**Kick-off: two-port SFP+ cage for the new access switch**

The switch team needs a two-port ganged SFP+ cage with heat sinks. It guides, latches, grounds and cools two plug-in transceivers side by side, and shows the state of each port at the bezel. Technicians change modules from the front, under power and without tools. We expect to build 200,000 cages a year, at a factory cost below 3 US dollars complete.

**What it must fit**
- Modules to SFF-8432: 13.55 x 8.55 mm, with a triangular latch post of 2.65 x 2.6 x 0.65 mm that starts 2.5 mm behind the mouth. A latched module's rear is 47.5 mm behind the mouth.
- Ports 14.0 x 8.95 mm at 14.25 mm pitch.
- The host board's hole pattern to INF-8074i and SFF-8433, with plated holes of 1.05 and 0.95 mm. The board is at least 1.5 mm thick. The cage goes on after reflow, with no second soldering.
- A bezel 4.4 mm behind the cage's mouth, with a cut-out of 29.7 x 10.4 mm, its lower edge 0.225 mm below the board's top face. The cage must touch it on all four sides for shielding.
- Two LEDs a port on the board, 6 mm apart and 51.5 mm behind the mouth. Their light must reach 2.1 mm bezel holes, 15 mm above the board and also 6 mm apart.

**Targets**
- Nothing higher than 20.5 mm above the board, with or without modules.
- Mass at most 20 g, because only the board holes carry the cage.
- A latched module holds against a 90 N pull.
- A module goes in with at most 18 N and, once released, comes out with at most 12.5 N.
- With 1.5 W a module and 35 °C air at 1.5 m/s, front to rear, the module's case stays below 70 °C.
- Service from -40 to +85 °C.

Processes and suppliers are open.

---

**What the interfaces leave me**

The port and pitch settle the first question. Two separate cages would put two walls between the ports, but 14.25 - 14.0 leaves 0.25 mm. So there is one common wall, one sheet thick, and I use 0.25 mm sheet for the whole box. The body is then 28.75 mm wide and its roof is 9.7 mm above the board.

The other load cases are a 90 N pull on one latch post, the push of a module going in, and 1.5 W that may raise a module's case by 35 K over the air.

**One box, two kinds of sheet**

One folded blank would be the fewest pieces. But the latch has to be a spring, while the roof needs raised straps to hold the heat sink's clips. Each strap spans 4.4 mm and stands 0.65 mm high with 45° ends, so its length grows to 3.1 + 2 x 0.92 = 4.94 mm, a stretch of 12%. Spring-temper sheet would not bear that. I therefore split the box. Shell, divider and rear cover are nickel silver, and the floor, with its latches, is phosphor bronze. Beryllium copper would be a better spring, but the 3 dollar aim rules it out.

The floor covers only the front 30 mm, because the host's connectors stand behind it. Its upturned flanges snap over lances in the shell's walls. The rear cover laps the roof and sides and snaps on in the same way. The divider has tenons in roof and floor, and seven tabs that are folded over at assembly. One pair sits on the roof at 12 mm, just behind the clips' hooks, and holds the roof down against their pull.

For the board I choose press-fit pins, since soldering is excluded. Nine stand on the shell's lower edges and two on the rear cover. Each has an open eye 0.2 mm wider than its hole, whose two beams close as it goes in. The divider's four pins are plain and only locate.

**Latch and release**

Each latch is a tongue in the floor, 6.2 mm wide and 7.0 mm long, with a triangular hole for the post. The post of a module centred in the mouth presses the lip down by about 0.85 mm. If I treat the root as clamped, with E = 110 GPa and a 6.15 mm lever, the force is 3 x 110,000 x 0.00807 x 0.85 / 6.15³ = 9.7 N. The root stress is then about 920 MPa, too much for bronze that yields near 550. The root is not clamped, however: the floor behind it bends too. I estimate 3.4 N and 380 MPa; a plate calculation of tongue and floor must bear this out before tooling, and the first samples must confirm it. The slits end in 0.25 mm radii, where I still expect a little local yielding; they must grow if it recurs.

Under 90 N the two strips beside the hole carry 90 / (3.07 x 0.25) = 117 MPa. The bar in front of the hole is worse. As a simple beam between those strips, 2.2 mm deep, it sees 45 x (2.33 - 0.66) / 0.2 = about 375 MPa, still below yield.

A released module has to move clear of the hole's edge. Arms slit from the rear of the walls reach into each port, one from the side and one from the divider, and the module presses them back by 0.6 mm. I estimate 3.6 N a port. More would bend these soft walls for good.

**Getting the heat out**

A sink fixed to the roof is the cheapest. A module lying on the floor leaves 0.4 mm of air under the ceiling. Even over the whole 13.55 x 38 mm under a sink, that gap costs 0.0004 / (0.026 x 0.000515) = 30 K/W, or 45 K at 1.5 W. That is already over the limit, so the sink must touch the module. It floats in a roof window, with a pad that reaches 0.7 mm below the ceiling. A bevel at the front lets the module lift it 0.3 mm.

The lights compete for the same space. The bezel holes are at 15 mm, and a 2.1 mm tall pipe there has its underside at 13.95 mm. Pins kept below the pipes could be only about 2.1 mm tall, allowing for lift. Forty of them and the base give some 900 mm² of surface, and at an assumed 50 W/m²K a rise of 33 K before any contact loss. Pipes led over full-height pins would reach 18.55 + 2.1 = 20.65 mm, above the height limit, and would need two more bends to come down to the bezel holes. So the pipes run between the pins. Four columns of pins leave two lanes 2.25 mm wide, 6 mm apart. With 40 pins 6.75 mm tall the surface is 40 x 4.3 x 6.75 + 13.9 x 38.25 = 1,690 mm², which gives about 12 K/W and 18 K.

Copper would spread heat better, but each sink has about 1,200 mm³. Two in copper would add 15 g to a 17 g product, so they are aluminium 6063. The section is extruded, sawn to length, cross-cut into pins and milled at the pad's ends. That costs less than machining each sink from solid, and it asks for straight rows with saw-width gaps, here 2.2 mm.

A clip of 0.15 mm stainless 301 presses each sink. It hooks under the roof's straps in front and snaps behind a steep lance in the rear wall. Four fingers press on the sink's base in line with the same lanes, under the pipes. I estimate 5.5 N on a module. The clip's rails stop the sink after 0.55 mm of lift, and the 0.65 mm straps stay high enough to stop its nose there.

**Light and shielding**

The pipes are moulded in pairs and snap into forks on the clip, so they need no fixings of their own. Acrylic is clearer, but it softens near 100 °C, which is too close to 85 °C service beside a heat sink. I use polycarbonate. Each pipe turns from the LED through a bend of 5 mm outer radius to a 1.9 mm round tip.

The bezel leaves 0.475 mm all round the cage. Fingers cut from the 0.25 mm box would be 125 times as stiff as 0.05 mm foil, since stiffness goes with thickness cubed. So I weld separate bowed foils of phosphor bronze to roof, sides and floor. They stand 0.83 mm proud, and the bezel presses them in by 0.35 mm.

**Making and assembling it**

At 200,000 a year all the sheet pieces suit progressive dies, with the clip formed further on slides. The cage's sheet is tin plated, the sinks are black anodised, and nothing is bought in finished.

1. Weld the foils to shell and floor.
2. Stand the divider in the shell, snap on the floor, then the rear cover, and fold the seven tabs.
3. Press the cage into its board while the roof is still clear.
4. Lay in the sinks, hook and snap the clips, and push the pipes forward into their forks.

**Check against the brief**

- Module, port and pitch: met, 14.0 x 8.95 mm at 14.25 mm.
- Board, without solder: the pins follow the pattern, and their eyes are widest 1.2 mm down, inside a 1.5 mm board; press-in and holding forces are to be tested.
- Bezel contact: met by geometry on all four sides; shielding is to be tested. The foils take a small set at first fitting.
- Lights: missed at the bezel. The pipes line up with LEDs and holes, but 4.4 mm behind the mouth each is still 1.9 + 1.0 x 1.7 / 4.1 = 2.3 mm across its corners, too large for a 2.1 mm hole. The taper must end farther back, or the holes must grow. Brightness is to be tested.
- Height: met, 18.3 mm with a module in and 18.55 mm with the sink against its rails, below 20.5 mm.
- Mass: met, about 17 g of the 20 g allowed.
- 90 N pull: the tongue has margin; the path through floor slots and pins is to be tested.
- 18 N in and 12.5 N out: to be tested with the host's connector.
- Module below 70 °C: to be tested. The sink's 18 K leaves 17 K for the dry contact.
- -40 to +85 °C: the materials suit it; to be tested.
- Cost: not costed; quotes for 200,000 a year must show less than 3 dollars before tooling. Phosphor bronze, the sawn extrusion and snap assembly serve it.

Three more points stay open. The kick-out force is far below the 11.5 N that I recall from INF-8074i, and at an assumed friction of 0.3 the sink's load alone takes 2 x 0.3 x 5.5 = 3.3 N of its 3.6 N. So where the connector grips the user must draw the module by its bail. The switch team has yet to say whether that will do; if not, the arms must become separate springs of harder sheet. A module 0.2 mm over length will set the arms slightly, so they need more elastic travel. And the clip's outer front notches are likely to yield locally once; their 0.25 mm radius must grow.

design.py (build123d, millimetres) builds the pieces and their assembly, and ends with product, the parts list, where each made piece names the folder of its shop programs. Its other words: bodies: what moves as one, the first standing still; joins: how the copies of a body hold; joints: a tree, each at 0 in the pose drawn; holds_by: the pair that keeps a setting, or hand, or load; flexible: thin and springy; stops: copies that meet at the end of a range; order: each copy with the way it comes from, and how far; show: about six seconds of the product at work; stands: false if it is held, hung or bolted down; mounted: what a wall, door or bench holds; set: formed after fitting; bends: pressed aside as the other moves; part_of: the larger machine; limbs: a latch, tab or flap that bends as part of its piece; yearly: how many are made in a year; spec: the ratings, loads, sizes and flows of such a product; turn: leaves its place by turning.

FILE: design.py
"""Ganged 1x2 SFP+ cage with riding heat sinks and light pipes. y runs back from the mouth, z up from the host board."""
from functools import partial
from math import cos, radians, sin, tan

from build123d import *


# Sheet
T, R = 0.25, 0.25  # thickness, inside radius of a bend
BEND, RELIEF = T + R, 0.3
PLAY, SLACK = 0.05, 0.1  # beside the face of a sheet, beside a cut edge

# Shell and divider
PORT_W, PORT_H, LENGTH = 14.0, 8.95, 48.7  # SFP cage, SFF-8432
PITCH = PORT_W + T
PORTS = (-PITCH / 2, PITCH / 2)
SIDE = PITCH + T / 2  # outer face of a side wall
FLOOR = 0.5  # upper face of the floor
CEILING = FLOOR + PORT_H
ROOF = CEILING + T
WALL_END = LENGTH - BEND
WINDOW_W, WINDOW_END = 8.1, 42.8  # for the pad of a heat sink
WINDOW_START = 14.8
SLOT_X, SLOT_Y, SLOT_W, SLOT_L = 4.8, 8.15, 3.4, 1.1  # room for the heel of a clip's hook
BRIDGE_X, BRIDGE_Y, BRIDGE_L, BRIDGE_W, BRIDGE_H = 4.0, 9.6, 4.4, 0.7, 0.65  # straps that hold the hooks and stop the sink's nose
BRIDGES = [(x + s * BRIDGE_X, BRIDGE_Y) for x in PORTS for s in (-1, 1)]
TENONS, TENON_L = (2.7, 26.5, 41.0), 2.0  # the divider's, in the roof; the first is in the floor too
FLOOR_FOLDS, FOLD_W, FOLD_PITCH, FOLD_L, FOLD_R, FOLD_SLOT = (8.5, 22.6), 0.8, 1.3, 1.2, 0.2, 0.5  # its pairs of folded tabs
ROOF_FOLDS = (12.0,)  # this pair holds the roof down against the clips' hooks

# Kick-out springs: an arm on a leg that is slit from the wall, above the host's connector.
# An SFP module's rear at 47.5 presses a port's two back by 0.6, with 3.6 N; released, it moves clear of the latch's edge
KICK_ROOT, SIDE_KICK, DIVIDER_KICKS = 44.1, (6.0, 8.85), {-1: (5.6, 7.35), 1: (7.65, 9.4)}  # lower and upper edges
KICK_LEAN = 0.35  # the leg leans into the port, and lies in its wall under load
KICK_ARM = [(1.2, 102), (3.2, 109)]  # lengths and angles; no steeper than it springs back from

# Pins: on the host board's pattern of plated holes (INF-8074i, SFF-8433); each eye is sized to its hole
LARGE_HOLE, SMALL_HOLE, EYE_OVER, NECK_UNDER = 1.05, 0.95, 0.2, 0.15
PIN_L, TIP_W, EYE_WALL, EYE_L, EYE_Z = 2.55, 0.45, 0.325, 1.3, -1.2
PLAIN_L, PLAIN_W, SHOULDER_W = 1.1, 0.6, 1.7
RIGHT_PINS = dict.fromkeys((16.5, 26.5, 36.5, 46.5), LARGE_HOLE)  # the divider's too
LEFT_PINS = dict.fromkeys((11.5, 21.5, 31.5), LARGE_HOLE) | dict.fromkeys((39.0, 44.0), SMALL_HOLE)
WALLS = {-1: LEFT_PINS, 1: RIGHT_PINS}
REAR_PIN = -4.8  # from the middle of a port, in a small hole

# Floor
FLOOR_R = 2 * T  # spring bronze bends no tighter
FLOOR_L, FLANGE_START, FLANGE_TOP, STEP_Y, STEP_Z = 30.0, 7.0, 3.0, 7.8, 2.0
CATCHES, CATCH_Z, CATCH_W, CATCH_H = (10.5, 23.5), 1.95, 1.7, 1.1
LATCH_W, LATCH_R, LATCH_ROOT, ROOT_R = 6.2, 0.8, 7.2, 0.25  # the floor behind the root bends with the tongue
LATCH_LINE = [(LATCH_ROOT, FLOOR - T / 2), (6.8, FLOOR - T / 2), (1.9, 0.6), (1.05, 0.8), (0.2, 0.3)]  # root, ramp, a low hump, lip
LATCH_GAP = LATCH_W + 2 * RELIEF
LATCH_SWING = 8  # clears the post of a module that its own EMI fingers centre in the mouth, and a bezel's edge 0.23 below the board
HOLE_Y, HOLE_W, HOLE_L = 2.4, 3.4, 3.2  # takes the SFP latch post, 2.65 x 2.6 x 0.65, from 2.5 behind the mouth

# Rear cover
FLAP_START, FLAP_TOP = 43.8, 9.3
LOCK_Y, LOCK_Z, LOCK_L, LOCK_H = 45.9, 4.4, 1.4, 2.6
TAB_H, REAR_FOLD_Z, REAR_FOLD_L, REAR_SLOT_L = 2.0, 3.55, 1.7, 3.0
SNAP_Z, SNAP_W, SNAP_H = 6.7, 3.6, 2.0  # the window in a clip's leg
BARB_Z, BARB_L, BARB_RISE = 5.75, 1.1, 35  # the window's sill wedges in behind this lance

# EMI springs
FOIL, BOW_R, BOW_H = 0.05, 1.5, 0.95  # a bezel cut-out of 29.7 x 10.4 presses the bows in by 0.35
BAND_START, BOW_START, BOW_END = 0.3, 2.3, 6.4
CROWN = ((BOW_START + BOW_END) / 2, BOW_H)
SLIT_W, SLIT_START, SCALLOP_W, SCALLOP_D = 0.4, 1.4, 1.4, 0.25
TOP_FINGERS, SIDE_FINGERS, SIDE_PITCH, SIDE_Z = 10, 3, 3.0, 4.8
SHORT_SLIT_X, SHORT_SLIT_START, NOTCH_END = 4.2, 5.1, 3.3

# Heat sink
SINK_W, SINK_START, SINK_END, SINK_TOP = 13.9, 10.05, 48.3, 18.0
BASE_UNDER, BASE_TOP, FIN_ROOT = 10.05, 11.1, 11.25
FINS, FIN_W, ROWS, ROW_PITCH, ROW_L, SINK_MID = (-4.7, -1.3, 1.3, 4.7), 1.15, 10, 3.2, 1.0, 29.4
SEAT_W = 11.2  # lies on the roof while the port is empty; its nose stays behind the straps
MODULE_H, RIDE, PAD_PLAY = 8.55, 0.3, 0.15  # an SFP module, and how far it lifts the sink
PAD_Z = FLOOR + MODULE_H - RIDE
PAD_START, LEAD_L = 15.15, 1.2  # the pad's front bevel
TAIL_L, TAIL_H = 2.0, 0.3  # its rear bevel; the face above it stays in front of the window's rear edge
PAD_W, PAD_END = WINDOW_W - 2 * PAD_PLAY, WINDOW_END - PAD_PLAY

# Clip
CLIP_T, CLIP_W, CLIP_TOP, CLIP_FRONT = 0.15, 14.1, 11.95, 8.45
CLIP_R = 4 * CLIP_T  # spring strip bends no tighter
CLIP_Z, CLIP_BEND = CLIP_TOP - CLIP_T / 2, CLIP_T + CLIP_R
LIFT = CLIP_TOP - CLIP_T - FIN_ROOT  # until the sink meets the rails
OPEN_W, OPEN_START, OPEN_END_W, GUSSET_L, NOTCH_R = 12.1, 10.6, 8.8, 3.9, 0.25
OPEN_END = 47.6  # clear of the leg's bend
RAIL_START, RAIL_END, RAIL_X, RAIL_ANGLE, RAIL_LEG = 10.55, 46.4, 6.25, 150, 0.4
LIP_X, STEP_X, LIP_STEP, FOOT_W, FOOT_Z, CUT_END = 2.85, 2.35, 11.0, 0.5, 10.0, 9.4
HOOK_Z, HOOK_W = CEILING + BRIDGE_H - CLIP_T / 2, BRIDGE_L - 2 * (BRIDGE_H + SLACK)  # a tongue under the strap
FINGER_W, HUMP = 1.8, [(0, 0), (0.35, 0), (1.15, 0.8)]
HEELS = {OPEN_START: [(2.6, -1.06), (3.45, -0.15)],  # heel on the sink's base, tip
         OPEN_END: [(3.8, -0.7), (4.55, -0.05)]}  # longer, as the leg stiffens this end: the load is centred on the pad
FINGERS = [[(root + (u if root < SINK_MID else -u), CLIP_Z + v) for u, v in HUMP + heel] for root, heel in HEELS.items()]
APRON_Z, LEG_Z, TOE_X, TOE_W, TOE_Z = 8.6, 4.2, 2.7, 1.75, 2.6
EAR_REACH, FORK_Y, FORK_W, FORK_REACH, THROAT = 0.9, 7.5, 2.2, 0.7, 1.0
FORK_SLIT_X, FORK_SLIT_Y = 3.0, 9.2  # a slit from here to each fork lets its prongs spring

# Light pipes
PIPE_X, PIPE_Z, PIPE_W, PIPE_H = 3.0, 15.0, 2.0, 2.1
TIP_Y, TIP_D, TAPER_END, FLARE_START, FLARE_END = 2.7, 1.9, 6.8, 44.3, 47.9
ENTRY_W, ENTRY_Z, LEG_FRONT, LEG_BACK, INNER_R, OUTER_R = 2.5, 2.0, 49.7, 53.1, 2.0, 5.0
PEG_D, PEG_X, PEG_Y, PEG_Z, NOSE_Z = 1.2, 5.1, 50.3, 5.9, 13.4
HEAD_D, HEAD_TIP, HEAD_L = 1.5, 0.7, 1.1  # the front peg's cone finds its fork first, and takes a push on the tips
WEB_Y, WEB_T, WEB_Z = 7.8, 1.1, 12.5
BAR_Z, BAR, BAR_W, RECESS_W, RECESS_D = 3.9, 1.0, 8.4, 2.9, 0.2
DRAFT_ANGLE = 0.6
DRAFT = tan(radians(DRAFT_ANGLE))

# Lances: a plane in the middle of the sheet (y toward the free end, z outward), width, length, rise
SHELL_LANCES = [(Plane((s * PITCH, y, CATCH_Z + PLAY), (0, s, 0), (s, 0, 0)), CATCH_W - 2 * SLACK, 0.85, 20) for s in WALLS for y in CATCHES]
SHELL_LANCES += [(Plane((s * PITCH, LOCK_Y, LOCK_Z), (0, 0, s), (s, 0, 0)), 1.8, 1.15, 15) for s in WALLS]
COVER_LANCES = [(Plane((x, LENGTH - T / 2, BARB_Z), (1, 0, 0), (0, 1, 0)), SNAP_W - 2 * SLACK, BARB_L, BARB_RISE) for x in PORTS]
STANDING = (Align.CENTER, Align.MIN)


def across(y, x=0):
    """The x-z plane at y; it extrudes toward the mouth."""
    return Plane((x, y, 0), (1, 0, 0), (0, -1, 0))


def spaced(count, pitch):
    return [(i - (count - 1) / 2) * pitch for i in range(count)]


def polar(start, length, angle):
    return start[0] + length * cos(radians(angle)), start[1] + length * sin(radians(angle))


def span(u0, u1, v0, v1, radius=0, mode=Mode.ADD):
    """Sketches a rectangle between its edges."""
    with Locations(((u0 + u1) / 2, (v0 + v1) / 2)):
        if radius:
            RectangleRounded(u1 - u0, v1 - v0, radius, mode=mode)
        else:
            Rectangle(u1 - u0, v1 - v0, mode=mode)


def bent(*line, t=T, r=R):
    """The section of bent sheet about its middle line."""
    with BuildSketch() as section:
        with BuildLine():
            FilletPolyline(*line, radius=r + t / 2)
        trace(line_width=t)
    return section.sketch


def dogbone(length, width):
    """A slot for a tab, with relieved ends."""
    with BuildSketch() as slot:
        Rectangle(width, length)
        with GridLocations(0, length, 1, 2):
            Circle(RELIEF)
    return slot.sketch


def pins(eyes=(), plain=()):
    """Sketches press-fit pins (place: hole) and plain pins, with their shoulders and reliefs, on the lower edge of a wall."""
    for u in (*eyes, *plain):
        span(u - SHOULDER_W / 2, u + SHOULDER_W / 2, 0, STEP_Z, 0.15)
        with Locations((u, FLOOR)), GridLocations(SHOULDER_W + RELIEF, 0, 2, 1):
            Circle(RELIEF / 2, mode=Mode.SUBTRACT)
    for u in plain:
        span(u - PLAIN_W / 2, u + PLAIN_W / 2, -PLAIN_L, FLOOR, 0.25)
    for u in eyes:
        neck, width = eyes[u] - NECK_UNDER, eyes[u] + EYE_OVER
        span(u - neck / 2, u + neck / 2, EYE_Z, FLOOR)
        span(u - TIP_W / 2, u + TIP_W / 2, -PIN_L, EYE_Z, 0.15)
        with Locations((u, EYE_Z)):
            Ellipse(width / 2, EYE_L / 2 + EYE_WALL)
            Ellipse(width / 2 - EYE_WALL, EYE_L / 2, mode=Mode.SUBTRACT)


def lance(place, w, l, rise):
    """Shears a tab on three sides and bends it out of the wall."""
    tip = polar((-l / 2, 0), l, rise)
    with BuildPart() as tab:
        with BuildSketch(Plane.YZ):
            Polygon((-l / 2, -T / 2), polar(tip, T / 2, rise - 90), polar(tip, T / 2, rise + 90), (-l / 2, T / 2), align=None)
        extrude(amount=w / 2, both=True)
    with Locations(place):
        Box(w, l, T, mode=Mode.SUBTRACT)
        add(tab.part)


def kick_room(low, high):
    """Takes a kick-out spring and its round-ended slits out of a wall's sketch."""
    span(KICK_ROOT, LENGTH, low - RELIEF, high + RELIEF, mode=Mode.SUBTRACT)
    with Locations((KICK_ROOT, low - RELIEF / 2), (KICK_ROOT, high + RELIEF / 2)):
        Circle(RELIEF / 2, mode=Mode.SUBTRACT)


def kick_spring(x, way, low, high):
    """An arm at the rear of the wall at x, bent into the port."""
    line = [(x, KICK_ROOT), (x, KICK_ROOT + RELIEF), (x + way * KICK_LEAN, WALL_END + T / 2)]
    for length, angle in KICK_ARM:
        line.append(polar(line[-1], length, 90 - way * angle))
    with BuildPart() as arm:
        with BuildSketch(Plane.XY.offset(low)):
            add(bent(*line))
        extrude(amount=high - low)
    return arm.part


def divider_slots(tenons, folds):
    """Sketches the slots that the divider passes in roof or floor."""
    with Locations([(0, y) for y in tenons]):
        Rectangle(T + 2 * PLAY, TENON_L + 2 * SLACK)
    with Locations([(0, y) for y in folds]):
        add(dogbone(FOLD_PITCH + FOLD_W, FOLD_SLOT))


def make_shell():
    z, knee = ROOF - T / 2, SIDE_KICK[1] + RELIEF
    with BuildPart() as shell:
        with BuildSketch(across(0)):  # roof
            add(bent((-PITCH, knee), (-PITCH, z), (PITCH, z), (PITCH, knee)))
        extrude(amount=-WALL_END)
        with BuildSketch(Plane.XY.offset(CEILING)):
            for x in PORTS:
                span(x - WINDOW_W / 2, x + WINDOW_W / 2, WINDOW_START, WINDOW_END, 0.3)
                with Locations((x - SLOT_X, SLOT_Y), (x + SLOT_X, SLOT_Y)):
                    RectangleRounded(SLOT_W, SLOT_L, 0.4)
            divider_slots(TENONS, ROOF_FOLDS)
            with Locations(BRIDGES):
                Rectangle(BRIDGE_L, BRIDGE_W)
        extrude(amount=T, mode=Mode.SUBTRACT)
        with BuildSketch(across(BRIDGE_Y)), Locations([(x, CEILING) for x, _ in BRIDGES]):
            Trapezoid(BRIDGE_L + 2 * T, BRIDGE_H + T, 45, align=STANDING)
            Trapezoid(BRIDGE_L, BRIDGE_H, 45, align=STANDING, mode=Mode.SUBTRACT)
        extrude(amount=BRIDGE_W / 2, both=True)
        for side, eyes in WALLS.items():
            with BuildSketch(Plane.YZ.offset(side * PITCH)):
                span(0, WALL_END, FLOOR, knee)
                span(FLANGE_START - RELIEF, FLOOR_L + PLAY, FLOOR, FLOOR + FLOOR_R, mode=Mode.SUBTRACT)  # clears the floor's bend
                kick_room(*SIDE_KICK)
                span(WALL_END, LENGTH, LOCK_Z - TAB_H / 2, LOCK_Z + TAB_H / 2)  # locates the rear cover
                pins(eyes)
            extrude(amount=T / 2, both=True)
            add(kick_spring(side * PITCH, -side, *SIDE_KICK))
        for tab in SHELL_LANCES:
            lance(*tab)
    return shell.part


def make_divider(folded=True):
    """As fitted, or with its tabs still straight."""
    tabs = [(Plane((0, y + s * FOLD_PITCH / 2, z), (-s, 0, 0), (0, s * way, 0)), FOLD_W, FOLD_L)
            for folds, z, way in ((FLOOR_FOLDS, FLOOR, -1), (ROOF_FOLDS, CEILING, 1)) for y in folds for s in (-1, 1)]
    tabs.append((Plane((0, LENGTH - T, REAR_FOLD_Z)), TAB_H, REAR_FOLD_L))
    with BuildPart() as divider:
        with BuildSketch(Plane.YZ):
            span(0, LENGTH - T, FLOOR, CEILING)
            for edges in DIVIDER_KICKS.values():
                kick_room(*edges)
            for y in TENONS:
                span(y - TENON_L / 2, y + TENON_L / 2, FLOOR - T if y == TENONS[0] else CEILING, ROOF)
            pins(plain=RIGHT_PINS)
        extrude(amount=T / 2, both=True)
        add([kick_spring(0, way, *edges) for way, edges in DIVIDER_KICKS.items()])
        for place, width, reach in tabs:  # each passes a sheet and is folded onto it
            section = bent((0, 0), (0, T + T / 2), (reach, T + T / 2), r=FOLD_R)
            with BuildSketch(place):
                if folded:
                    add(section)
                else:
                    Rectangle(T, section.area / T, align=STANDING)
            extrude(amount=width / 2, both=True)
    return divider.part


def latch_tongue():
    with BuildPart() as tongue:
        with BuildSketch(Plane.YZ):
            add(bent(*LATCH_LINE, r=LATCH_R))
        extrude(amount=LATCH_W / 2, both=True)
        with BuildSketch() as hole:
            Polygon((-HOLE_W / 2, HOLE_Y), (HOLE_W / 2, HOLE_Y), (0, HOLE_Y + HOLE_L), align=None)
            fillet(hole.vertices(), 0.2)
        extrude(amount=FLANGE_TOP, mode=Mode.SUBTRACT)
    return tongue.part


def make_floor():
    x, z, knee = SIDE + T / 2, FLOOR - T / 2, FLOOR + FLOOR_R + PLAY
    with BuildPart() as floor:
        with BuildSketch(across(FLANGE_START)):
            add(bent((-x, knee), (-x, z), (x, z), (x, knee), r=FLOOR_R))
        extrude(amount=FLANGE_START - FLOOR_L)
        with BuildSketch(Plane.YZ.offset(-x), Plane.YZ.offset(x)) as flange:
            span(FLANGE_START, FLOOR_L, knee, STEP_Z)
            span(STEP_Y, FLOOR_L, knee, FLANGE_TOP)
            fillet(flange.vertices().filter_by_position(Axis.X, STEP_Y - PLAY, STEP_Y + PLAY), 0.35)
            with Locations([(y, CATCH_Z) for y in CATCHES]):
                Rectangle(CATCH_W, CATCH_H, mode=Mode.SUBTRACT)
        extrude(amount=T / 2, both=True)
        with BuildSketch(Plane.XY.offset(FLOOR - T)):  # the nose lies under the walls
            span(-SIDE, SIDE, 0, FLANGE_START - RELIEF)
            Rectangle(2 * (SIDE - FLOOR_R - RELIEF), FLANGE_START, align=STANDING)
        extrude(amount=T)
        with BuildSketch():  # slots for pins, tabs and tongues
            with Locations([(side * SIDE, y) for side, eyes in WALLS.items() for y in eyes if y < FLOOR_L]):
                Rectangle(2 * (FLOOR_R + PLAY), SHOULDER_W + 2 * SLACK)
            with Locations([(0, y) for y in RIGHT_PINS if y < FLOOR_L]):
                add(dogbone(SHOULDER_W, T + 2 * PLAY))
            divider_slots(TENONS[:1], FLOOR_FOLDS)
            with GridLocations(PITCH, 0, 2, 1):
                Rectangle(LATCH_GAP, LATCH_ROOT, align=STANDING)
                with Locations((0, LATCH_ROOT)), GridLocations(LATCH_W + 2 * ROOT_R, 0, 2, 1):
                    Circle(ROOT_R)
        extrude(amount=knee, mode=Mode.SUBTRACT)
        with GridLocations(PITCH, 0, 2, 1):
            add(latch_tongue())
    return floor.part


def make_rear_cover():
    x, y, z = SIDE + T / 2, LENGTH - T / 2, ROOF + T / 2
    with BuildPart() as cover:
        with BuildSketch(Plane.XY.offset(FLOOR)):  # wall and side flaps
            add(bent((-x, FLAP_START), (-x, y), (x, y), (x, FLAP_START)))
        extrude(amount=FLAP_TOP - FLOOR)
        with BuildSketch(Plane.YZ):  # flap on the roof
            add(bent((y, FLAP_TOP), (y, z), (FLAP_START, z)))
        extrude(amount=SIDE - BEND, both=True)
        with BuildSketch(across(y)):
            pins({port + REAR_PIN: SMALL_HOLE for port in PORTS}, PORTS)
        extrude(amount=T / 2, both=True)
        with BuildSketch(Plane.YZ), Locations((LOCK_Y, LOCK_Z)):
            Rectangle(LOCK_L, LOCK_H)
        extrude(amount=SIDE + T, both=True, mode=Mode.SUBTRACT)
        with BuildSketch(across(LENGTH)):  # slots for the tabs of divider and shell
            with Locations((0, REAR_FOLD_Z)):
                add(dogbone(REAR_SLOT_L, FOLD_SLOT))
            with Locations((-SIDE, LOCK_Z), (SIDE, LOCK_Z)):
                Rectangle(2 * BEND, TAB_H + 2 * SLACK)
        extrude(amount=BEND + PLAY, mode=Mode.SUBTRACT)
        for tab in COVER_LANCES:
            lance(*tab)
    return cover.part


def emi_spring(width, slits, scallops=(), notches=()):
    """A band on z = 0 with bowed fingers behind it. slits: x and where each starts."""
    with BuildPart() as spring:
        with BuildSketch(Plane.YZ):
            add(bent((BAND_START, FOIL / 2), (BOW_START, FOIL / 2), CROWN, (BOW_END, FOIL / 2), t=FOIL, r=BOW_R))
        extrude(amount=width / 2, both=True)
        with BuildSketch():
            for x, start in slits:
                with Locations((x, BOW_END)):
                    SlotOverall(2 * (BOW_END - start), SLIT_W, rotation=90)
            for x in scallops:
                with Locations((x, BAND_START)):
                    Trapezoid(SCALLOP_W, SCALLOP_D, 45, align=STANDING)
            for x in notches:
                span(x - LATCH_GAP / 2, x + LATCH_GAP / 2, 0, NOTCH_END)
        extrude(amount=BOW_H, both=True, mode=Mode.SUBTRACT)
    return spring.part


def finger_spring(count, pitch):
    return emi_spring(count * pitch - SLIT_W, [(x, SLIT_START) for x in spaced(count - 1, pitch)], spaced(count, pitch))


def make_top_spring():
    return finger_spring(TOP_FINGERS, 2 * PITCH / TOP_FINGERS)


def make_side_spring():
    return finger_spring(SIDE_FINGERS, SIDE_PITCH)


def make_bottom_spring():
    short = [(x + s * SHORT_SLIT_X, SHORT_SLIT_START) for x in PORTS for s in (-1, 1)]
    return emi_spring(2 * PITCH, [(0, SLIT_START), *short], notches=PORTS)


def sink_profile(pad_z=PAD_Z):
    with BuildSketch() as profile:
        span(-SINK_W / 2, SINK_W / 2, BASE_UNDER, FIN_ROOT)
        span(-SEAT_W / 2, SEAT_W / 2, ROOF, BASE_UNDER)
        span(-PAD_W / 2, PAD_W / 2, pad_z, ROOF)
        with Locations([(x, FIN_ROOT) for x in FINS]):
            Rectangle(FIN_W, SINK_TOP - FIN_ROOT, align=STANDING)
    return profile.sketch

def make_heat_sink():
    with BuildPart() as sink:
        with BuildSketch(across(SINK_START)):
            add(sink_profile())
        extrude(amount=SINK_START - SINK_END)
        with BuildSketch(Plane.YZ):  # base, rows of pins and bevelled pad
            span(SINK_START, SINK_END, BASE_UNDER, BASE_TOP)
            with Locations((SINK_MID, BASE_TOP)), GridLocations(ROW_PITCH, 0, ROWS, 1):
                Rectangle(ROW_L, SINK_TOP - BASE_TOP, align=STANDING)
            Polygon((SINK_START, BASE_UNDER), (SINK_START, ROOF), (PAD_START, ROOF), (PAD_START, CEILING), (PAD_START + LEAD_L, PAD_Z),
                    (PAD_END - TAIL_L, PAD_Z), (PAD_END, PAD_Z + TAIL_H), (PAD_END, BASE_UNDER), align=None)
        extrude(amount=SINK_W, both=True, mode=Mode.INTERSECT)
    return sink.part


def fork(width, root, reach):
    """Two prongs along +u that snap round a peg at the origin."""
    with BuildSketch() as prongs:
        span(-root, reach, -width / 2, width / 2)
        fillet(prongs.vertices().group_by(Axis.X)[-1], width / 5)
        Circle(PEG_D / 2 + PLAY, mode=Mode.SUBTRACT)
        span(0, reach, -THROAT / 2, THROAT / 2, mode=Mode.SUBTRACT)
        with Locations((reach, 0)):  # lead-in
            Trapezoid(PEG_D, 2 * SLACK, 60, rotation=90, align=STANDING, mode=Mode.SUBTRACT)
    return prongs.sketch


def make_clip():
    z, front, back, edge = CLIP_Z, CLIP_FRONT + CLIP_T / 2, LENGTH + CLIP_T / 2, CLIP_W / 2
    ear, foot = PIPE_X + ENTRY_W / 2 + SLACK + CLIP_T / 2, edge - FOOT_W
    knee = HOOK_Z + CLIP_BEND
    strip = partial(bent, t=CLIP_T, r=CLIP_R)
    with BuildPart() as clip:
        with BuildSketch(Plane.XY.offset(z)):  # half of the frame
            Polygon((0, FORK_Y + CLIP_BEND), (FORK_W / 2, FORK_Y + CLIP_BEND), (LIP_X - RELIEF, CUT_END), (LIP_X, CUT_END),
                    (LIP_X, front + CLIP_BEND), (edge, front + CLIP_BEND), (edge, back - CLIP_BEND), (0, back - CLIP_BEND), (0, OPEN_END),
                    (OPEN_END_W / 2, OPEN_END), (OPEN_W / 2, OPEN_END - GUSSET_L), (OPEN_W / 2, OPEN_START + GUSSET_L),
                    (OPEN_END_W / 2, OPEN_START), (0, OPEN_START), align=None)
            span(RAIL_X, edge, RAIL_START - RELIEF, RAIL_END + RELIEF, mode=Mode.SUBTRACT)
            with Locations((LIP_X - RELIEF / 2, CUT_END), (RAIL_X, RAIL_START - RELIEF / 2), (RAIL_X, RAIL_END + RELIEF / 2)):
                Circle(RELIEF / 2, mode=Mode.SUBTRACT)  # round ends of the reliefs
            with Locations([(PIPE_X, y) for y in HEELS]), GridLocations(FINGER_W + 2 * NOTCH_R, 0, 2, 1):  # notches beside the fingers
                Circle(NOTCH_R, mode=Mode.SUBTRACT)
        extrude(amount=CLIP_T / 2, both=True)
        with BuildSketch(across(RAIL_START)):  # turned-over edge that stiffens the rail
            setback = (CLIP_R + CLIP_T / 2) * tan(radians(RAIL_ANGLE / 2))
            corner = (edge - CLIP_BEND + setback, z)
            add(strip((RAIL_X, z), corner, polar(corner, setback + RAIL_LEG, RAIL_ANGLE)))
        extrude(amount=RAIL_START - RAIL_END)
        with BuildSketch(Plane.YZ.offset(PIPE_X)):  # spring fingers
            add([strip(*line) for line in FINGERS])
        extrude(amount=FINGER_W / 2, both=True)
        with BuildSketch(Plane.YZ.offset(LIP_X)):  # front lip
            add(strip((front + CLIP_BEND, z), (front, z), (front, LIP_STEP)))
        extrude(amount=edge - LIP_X)
        with BuildSketch(across(front)):  # its lower edge and foot
            span(STEP_X, foot - RELIEF, knee, LIP_STEP)
            span(foot, edge, FOOT_Z, LIP_STEP)
        extrude(amount=CLIP_T / 2, both=True)
        with BuildSketch(Plane.YZ.offset(STEP_X)):  # hook, whose shoulders meet the roof's strap
            add(strip((front, knee), (front, HOOK_Z), (BRIDGE_Y + BRIDGE_W / 2 - PLAY, HOOK_Z)))
        extrude(amount=foot - RELIEF - STEP_X)
        with BuildSketch():
            span(STEP_X, edge, CLIP_FRONT + CLIP_BEND, SINK_START)
            span(BRIDGE_X - HOOK_W / 2, BRIDGE_X + HOOK_W / 2, CLIP_FRONT, SINK_START, mode=Mode.SUBTRACT)
        extrude(amount=knee, mode=Mode.SUBTRACT)
        with BuildSketch(Plane.YZ):  # root of the front fork
            add(strip((FORK_Y + CLIP_BEND, z), (FORK_Y, z), (FORK_Y, z + CLIP_BEND)))
        extrude(amount=FORK_W / 2)
        with BuildSketch(Plane.YZ):  # rear leg, with a window for the cover's lance
            add(strip((back - CLIP_BEND, z), (back, z), (back, APRON_Z)))
        extrude(amount=edge)
        with BuildSketch(across(back)):
            span(0, ear - CLIP_BEND, LEG_Z, APRON_Z)
            span(TOE_X - TOE_W / 2, TOE_X + TOE_W / 2, TOE_Z, LEG_Z)
            with Locations((0, SNAP_Z)):
                RectangleRounded(SNAP_W, SNAP_H, SLACK, mode=Mode.SUBTRACT)
        extrude(amount=CLIP_T / 2, both=True)
        with BuildSketch(Plane.XY.offset(PEG_Z)):  # rear fork
            add(strip((ear - CLIP_BEND, back), (ear, back), (ear, back + CLIP_BEND)))
        extrude(amount=PEG_Z - LEG_Z, both=True)
        with BuildSketch(Plane.YZ.offset(ear)), Locations((PEG_Y, PEG_Z)):
            add(fork(2 * (PEG_Z - LEG_Z), PEG_Y - back - CLIP_BEND, EAR_REACH))
        extrude(amount=CLIP_T / 2, both=True)
        with BuildSketch(across(LENGTH)), Locations((edge, PEG_Z)):
            SlotOverall(2 * (edge - FORK_SLIT_X), RELIEF)
        extrude(amount=LENGTH - PEG_Y, mode=Mode.SUBTRACT)
        mirror(about=Plane.YZ)
        with BuildSketch(across(FORK_Y)), Locations((0, NOSE_Z)):  # front fork
            add(fork(FORK_W, NOSE_Z - z - CLIP_BEND, FORK_REACH), rotation=90)
        extrude(amount=CLIP_T / 2, both=True)
        with BuildSketch():
            SlotOverall(2 * FORK_SLIT_Y, RELIEF, rotation=90)
        extrude(amount=NOSE_Z, mode=Mode.SUBTRACT)
    return clip.part


def symmetric(*half):
    """Sketches an outline from its right half."""
    Polygon(*half, *[(-u, v) for u, v in reversed(half)], align=None)


def make_light_pipes():
    top, under = PIPE_Z + PIPE_H / 2, PIPE_Z - PIPE_H / 2
    with BuildPart() as pair:
        with BuildSketch(Plane.YZ.offset(PIPE_X)):  # one pipe, round the bend to its entry face
            with BuildLine():
                outer = FilletPolyline((TAPER_END, top), (LEG_BACK - DRAFT * (top - BAR_Z), top), (LEG_BACK, BAR_Z), radius=OUTER_R)
                inner = FilletPolyline((TAPER_END, under), (LEG_FRONT, under), (LEG_FRONT + DRAFT * (under - ENTRY_Z), ENTRY_Z), radius=INNER_R)
                Polyline(outer @ 1, (LEG_BACK - DRAFT * (BAR_Z - ENTRY_Z), ENTRY_Z), inner @ 1)
                Line(outer @ 0, inner @ 0)
            make_face()
        extrude(amount=ENTRY_W / 2, both=True)
        with BuildSketch(Plane((PIPE_X, 0, PEG_Z))):  # narrower between the pins of the sink; draft up and down from the pegs
            half = PIPE_W / 2 + DRAFT * (PIPE_Z - PEG_Z)
            symmetric((half, 0), (half, FLARE_START), (ENTRY_W / 2, FLARE_END), (ENTRY_W / 2, LEG_BACK + BAR))
        extrude(amount=SINK_TOP, both=True, taper=DRAFT_ANGLE, mode=Mode.INTERSECT)
        with BuildSketch(across(TAPER_END, PIPE_X)), Locations((0, PIPE_Z)):  # from square to a round tip
            Trapezoid(PIPE_W + DRAFT * PIPE_H, PIPE_H, 90 - DRAFT_ANGLE)
        with BuildSketch(across(TIP_Y, PIPE_X)), Locations(Location((0, PIPE_Z), 45)):
            Circle(TIP_D / 2)
        loft(ruled=True)
        with BuildSketch(Plane.YZ.offset(PIPE_X)), Locations((PEG_Y, PEG_Z)):
            Circle(PEG_D / 2)
        extrude(amount=PEG_X - PIPE_X)
        mirror(about=Plane.YZ)
        with BuildSketch(across(WEB_Y)):  # front bar and its peg
            span(PIPE_W / 2 - PIPE_X, PIPE_X - PIPE_W / 2, WEB_Z, PIPE_Z)
        extrude(amount=-WEB_T)
        with BuildSketch(across(WEB_Y)), Locations((0, NOSE_Z)):
            Circle(PEG_D / 2)
        extrude(amount=WEB_Y - FORK_Y + CLIP_T)
        with Locations(across(FORK_Y - CLIP_T)), Locations((0, NOSE_Z)):
            Cone(HEAD_D / 2, HEAD_TIP / 2, HEAD_L, align=(Align.CENTER, Align.CENTER, Align.MIN))
        with BuildSketch(Plane.XY.offset(BAR_Z)):  # rear bar
            span(-BAR_W / 2, BAR_W / 2, LEG_BACK - RECESS_D, LEG_BACK + BAR)
            span(-RECESS_W / 2, RECESS_W / 2, LEG_BACK + BAR - RECESS_D, LEG_BACK + BAR, mode=Mode.SUBTRACT)
        extrude(amount=BAR / 2, both=True)
    return pair.part


if __name__ == "__main__":
    board = Pos(0, 0, PIN_L)
    side_spring, sink, clip, pipes = make_side_spring(), make_heat_sink(), make_clip(), make_light_pipes()
    assembly = Compound(children=[
        board * make_shell(),  # Shell-1
        board * make_divider(),  # Divider-1
        board * make_floor(),  # Floor-1
        board * make_rear_cover(),  # Rear cover-1
        board * Pos(0, 0, ROOF) * make_top_spring(),  # Top EMI spring-1
        board * Pos(0, 0, FLOOR - T) * Rot(0, 180, 0) * make_bottom_spring(),  # Bottom EMI spring-1
        *[board * Pos(s * SIDE, 0, SIDE_Z) * Rot(0, s * 90, 0) * side_spring for s in WALLS],  # Side EMI spring
        *[board * Pos(x, 0, 0) * sink for x in PORTS],  # Heat sink
        *[board * Pos(x, 0, 0) * clip for x in PORTS],  # Clip
        *[board * Pos(x, 0, 0) * pipes for x in PORTS],  # Light pipe pair
    ])

SPRING = {"material": "phosphor bronze", "finish": "tin", "flexible": True}
BAYS = list(zip((1, 2), ("left", "right"), PORTS))
product = {
    "name": "Ganged 1x2 SFP+ cage with heat sinks and light pipes",
    "yearly": 200000,
    "pieces": {
        "Shell": {"folder": "shell", "material": "nickel silver", "finish": "tin"},
        "Divider": {"folder": "divider", "material": "nickel silver", "finish": "tin", "set": True},
        "Floor": {"folder": "floor", "material": "phosphor bronze", "finish": "tin"},
        "Rear cover": {"folder": "rear_cover", "material": "nickel silver", "finish": "tin"},
        "Top EMI spring": {"folder": "top_spring", **SPRING},
        "Bottom EMI spring": {"folder": "bottom_spring", **SPRING},
        "Side EMI spring": {"folder": "side_spring", **SPRING},
        "Heat sink": {"folder": "heat_sink", "material": "aluminium 6063-T6", "finish": "black anodised"},
        "Clip": {"folder": "clip", "material": "stainless spring steel 301", "finish": "stainless steel", "flexible": True},
        "Light pipe pair": {"folder": "light_pipes", "material": "PC", "finish": "clear"},
    },
    "bodies": {"cage": ["Shell-1"], **{f"{side} sink": [f"Heat sink-{n}"] for n, side, _ in BAYS}},
    "joins": [
        ["Top EMI spring-1", "Shell-1", "weld"],  # laser spot welds along the bands
        ["Side EMI spring-1", "Shell-1", "weld"],
        ["Side EMI spring-2", "Shell-1", "weld"],
        ["Bottom EMI spring-1", "Floor-1", "weld"],
        ["Floor-1", "Shell-1", "snap"],
        ["Rear cover-1", "Shell-1", "snap"],
        ["Divider-1", "Floor-1", "stake"],  # tabs folded over, not upset
        ["Divider-1", "Shell-1", "stake"],  # folded tabs too
        ["Divider-1", "Rear cover-1", "stake"],  # a folded tab too
        *[[f"Clip-{n}", "Rear cover-1", "snap"] for n, *_ in BAYS],  # its front only hooks under the roof's straps
        *[[f"Light pipe pair-{n}", f"Clip-{n}", "snap"] for n, *_ in BAYS],
    ],
    # A module lifts the sink, and the clip's fingers return it to the roof
    "joints": [{"name": f"{side} lift", "type": "slide", "on": "cage", "moves": f"{side} sink", "at": [x, SINK_MID, PIN_L + ROOF],
                "axis": [0, 0, 1], "range": [0, LIFT], "holds_by": "load"} for _, side, x in BAYS],
    "stops": [{"joint": f"{side} lift", "at": at, "between": [f"Heat sink-{n}", stop]}
              for n, side, _ in BAYS for at, stop in ((0, "Shell-1"), (LIFT, f"Clip-{n}"))],
    "bends": [*[[f"Clip-{n}", f"Heat sink-{n}"] for n, *_ in BAYS], ["Bottom EMI spring-1", "Floor-1"]],  # a tongue presses the foil's tip by 0.1
    "limbs": [{"name": f"{side} latch", "of": "Floor-1", "box": [[x - LATCH_W / 2 - PLAY, 0, 0], [x + LATCH_W / 2 + PLAY, LATCH_ROOT, STEP_Z]],
               "at": [x, LATCH_ROOT, FLOOR - T / 2], "axis": [1, 0, 0], "range": [0, LATCH_SWING]} for _, side, x in BAYS],
    "order": [
        {"put": ["Shell-1"]},
        {"put": ["Top EMI spring-1"], "from": [0, 0, 1], "travel": 5},
        {"put": ["Side EMI spring-1"], "from": [-1, 0, 0], "travel": 5},
        {"put": ["Side EMI spring-2"], "from": [1, 0, 0], "travel": 5},
        {"put": ["Divider-1"], "from": [0, 0, -1], "travel": 15},
        {"group": "floor", "steps": [{"put": ["Floor-1"]}, {"put": ["Bottom EMI spring-1"], "from": [0, 0, -1], "travel": 5}]},
        {"put": ["@floor"], "from": [0, 0, -1], "travel": 8},
        {"put": ["Rear cover-1"], "from": [0, 1, 0], "travel": 8},
        {"put": ["Heat sink-1", "Heat sink-2"], "from": [0, 0, 1], "travel": 5},
        *[{"put": [f"Clip-{n}"], "turn": {"at": [0, BRIDGE_Y, PIN_L + ROOF], "axis": [1, 0, 0], "angle": 14},
           "path": [[0, -1.2, -0.1], [0, 0, 20]]} for n, *_ in BAYS],
        {"put": ["Light pipe pair-1", "Light pipe pair-2"], "path": [[0, 2, 0], [0, 0, 20]]},
    ],
    "show": [
        *[step for _, side, _ in BAYS for step in ({"move": {f"{side} latch": LATCH_SWING, f"{side} lift": RIDE}, "seconds": 1.2},
                                                   {"move": {f"{side} latch": 0}, "seconds": 0.5})],
        {"move": {"left latch": LATCH_SWING, "right latch": LATCH_SWING}, "seconds": 1},
        {"move": {"left latch": 0, "right latch": 0, "left lift": 0, "right lift": 0}, "seconds": 1.5},
    ],
    "stands": False,
    "mounted": ["Shell-1", "Divider-1", "Rear cover-1"],  # by their pins, in the host board; the divider's only locate
    "part_of": "network switch",
    "spec": {
        "mates": [["Shell-1", "SFP cage"]],
        "size": [30.4, 54.1, 20.6],
        "grams": 17,
        "air": {"in": [0, -1, 0], "watts": 3, "rise": 15},  # two modules of 1.5 W
        "loads": [{"on": "Floor-1", "newtons": 90, "way": [0, -1, 0], "at": [PORTS[1], HOLE_Y, PIN_L + FLOOR]}],  # pull on a latched module
    },
}
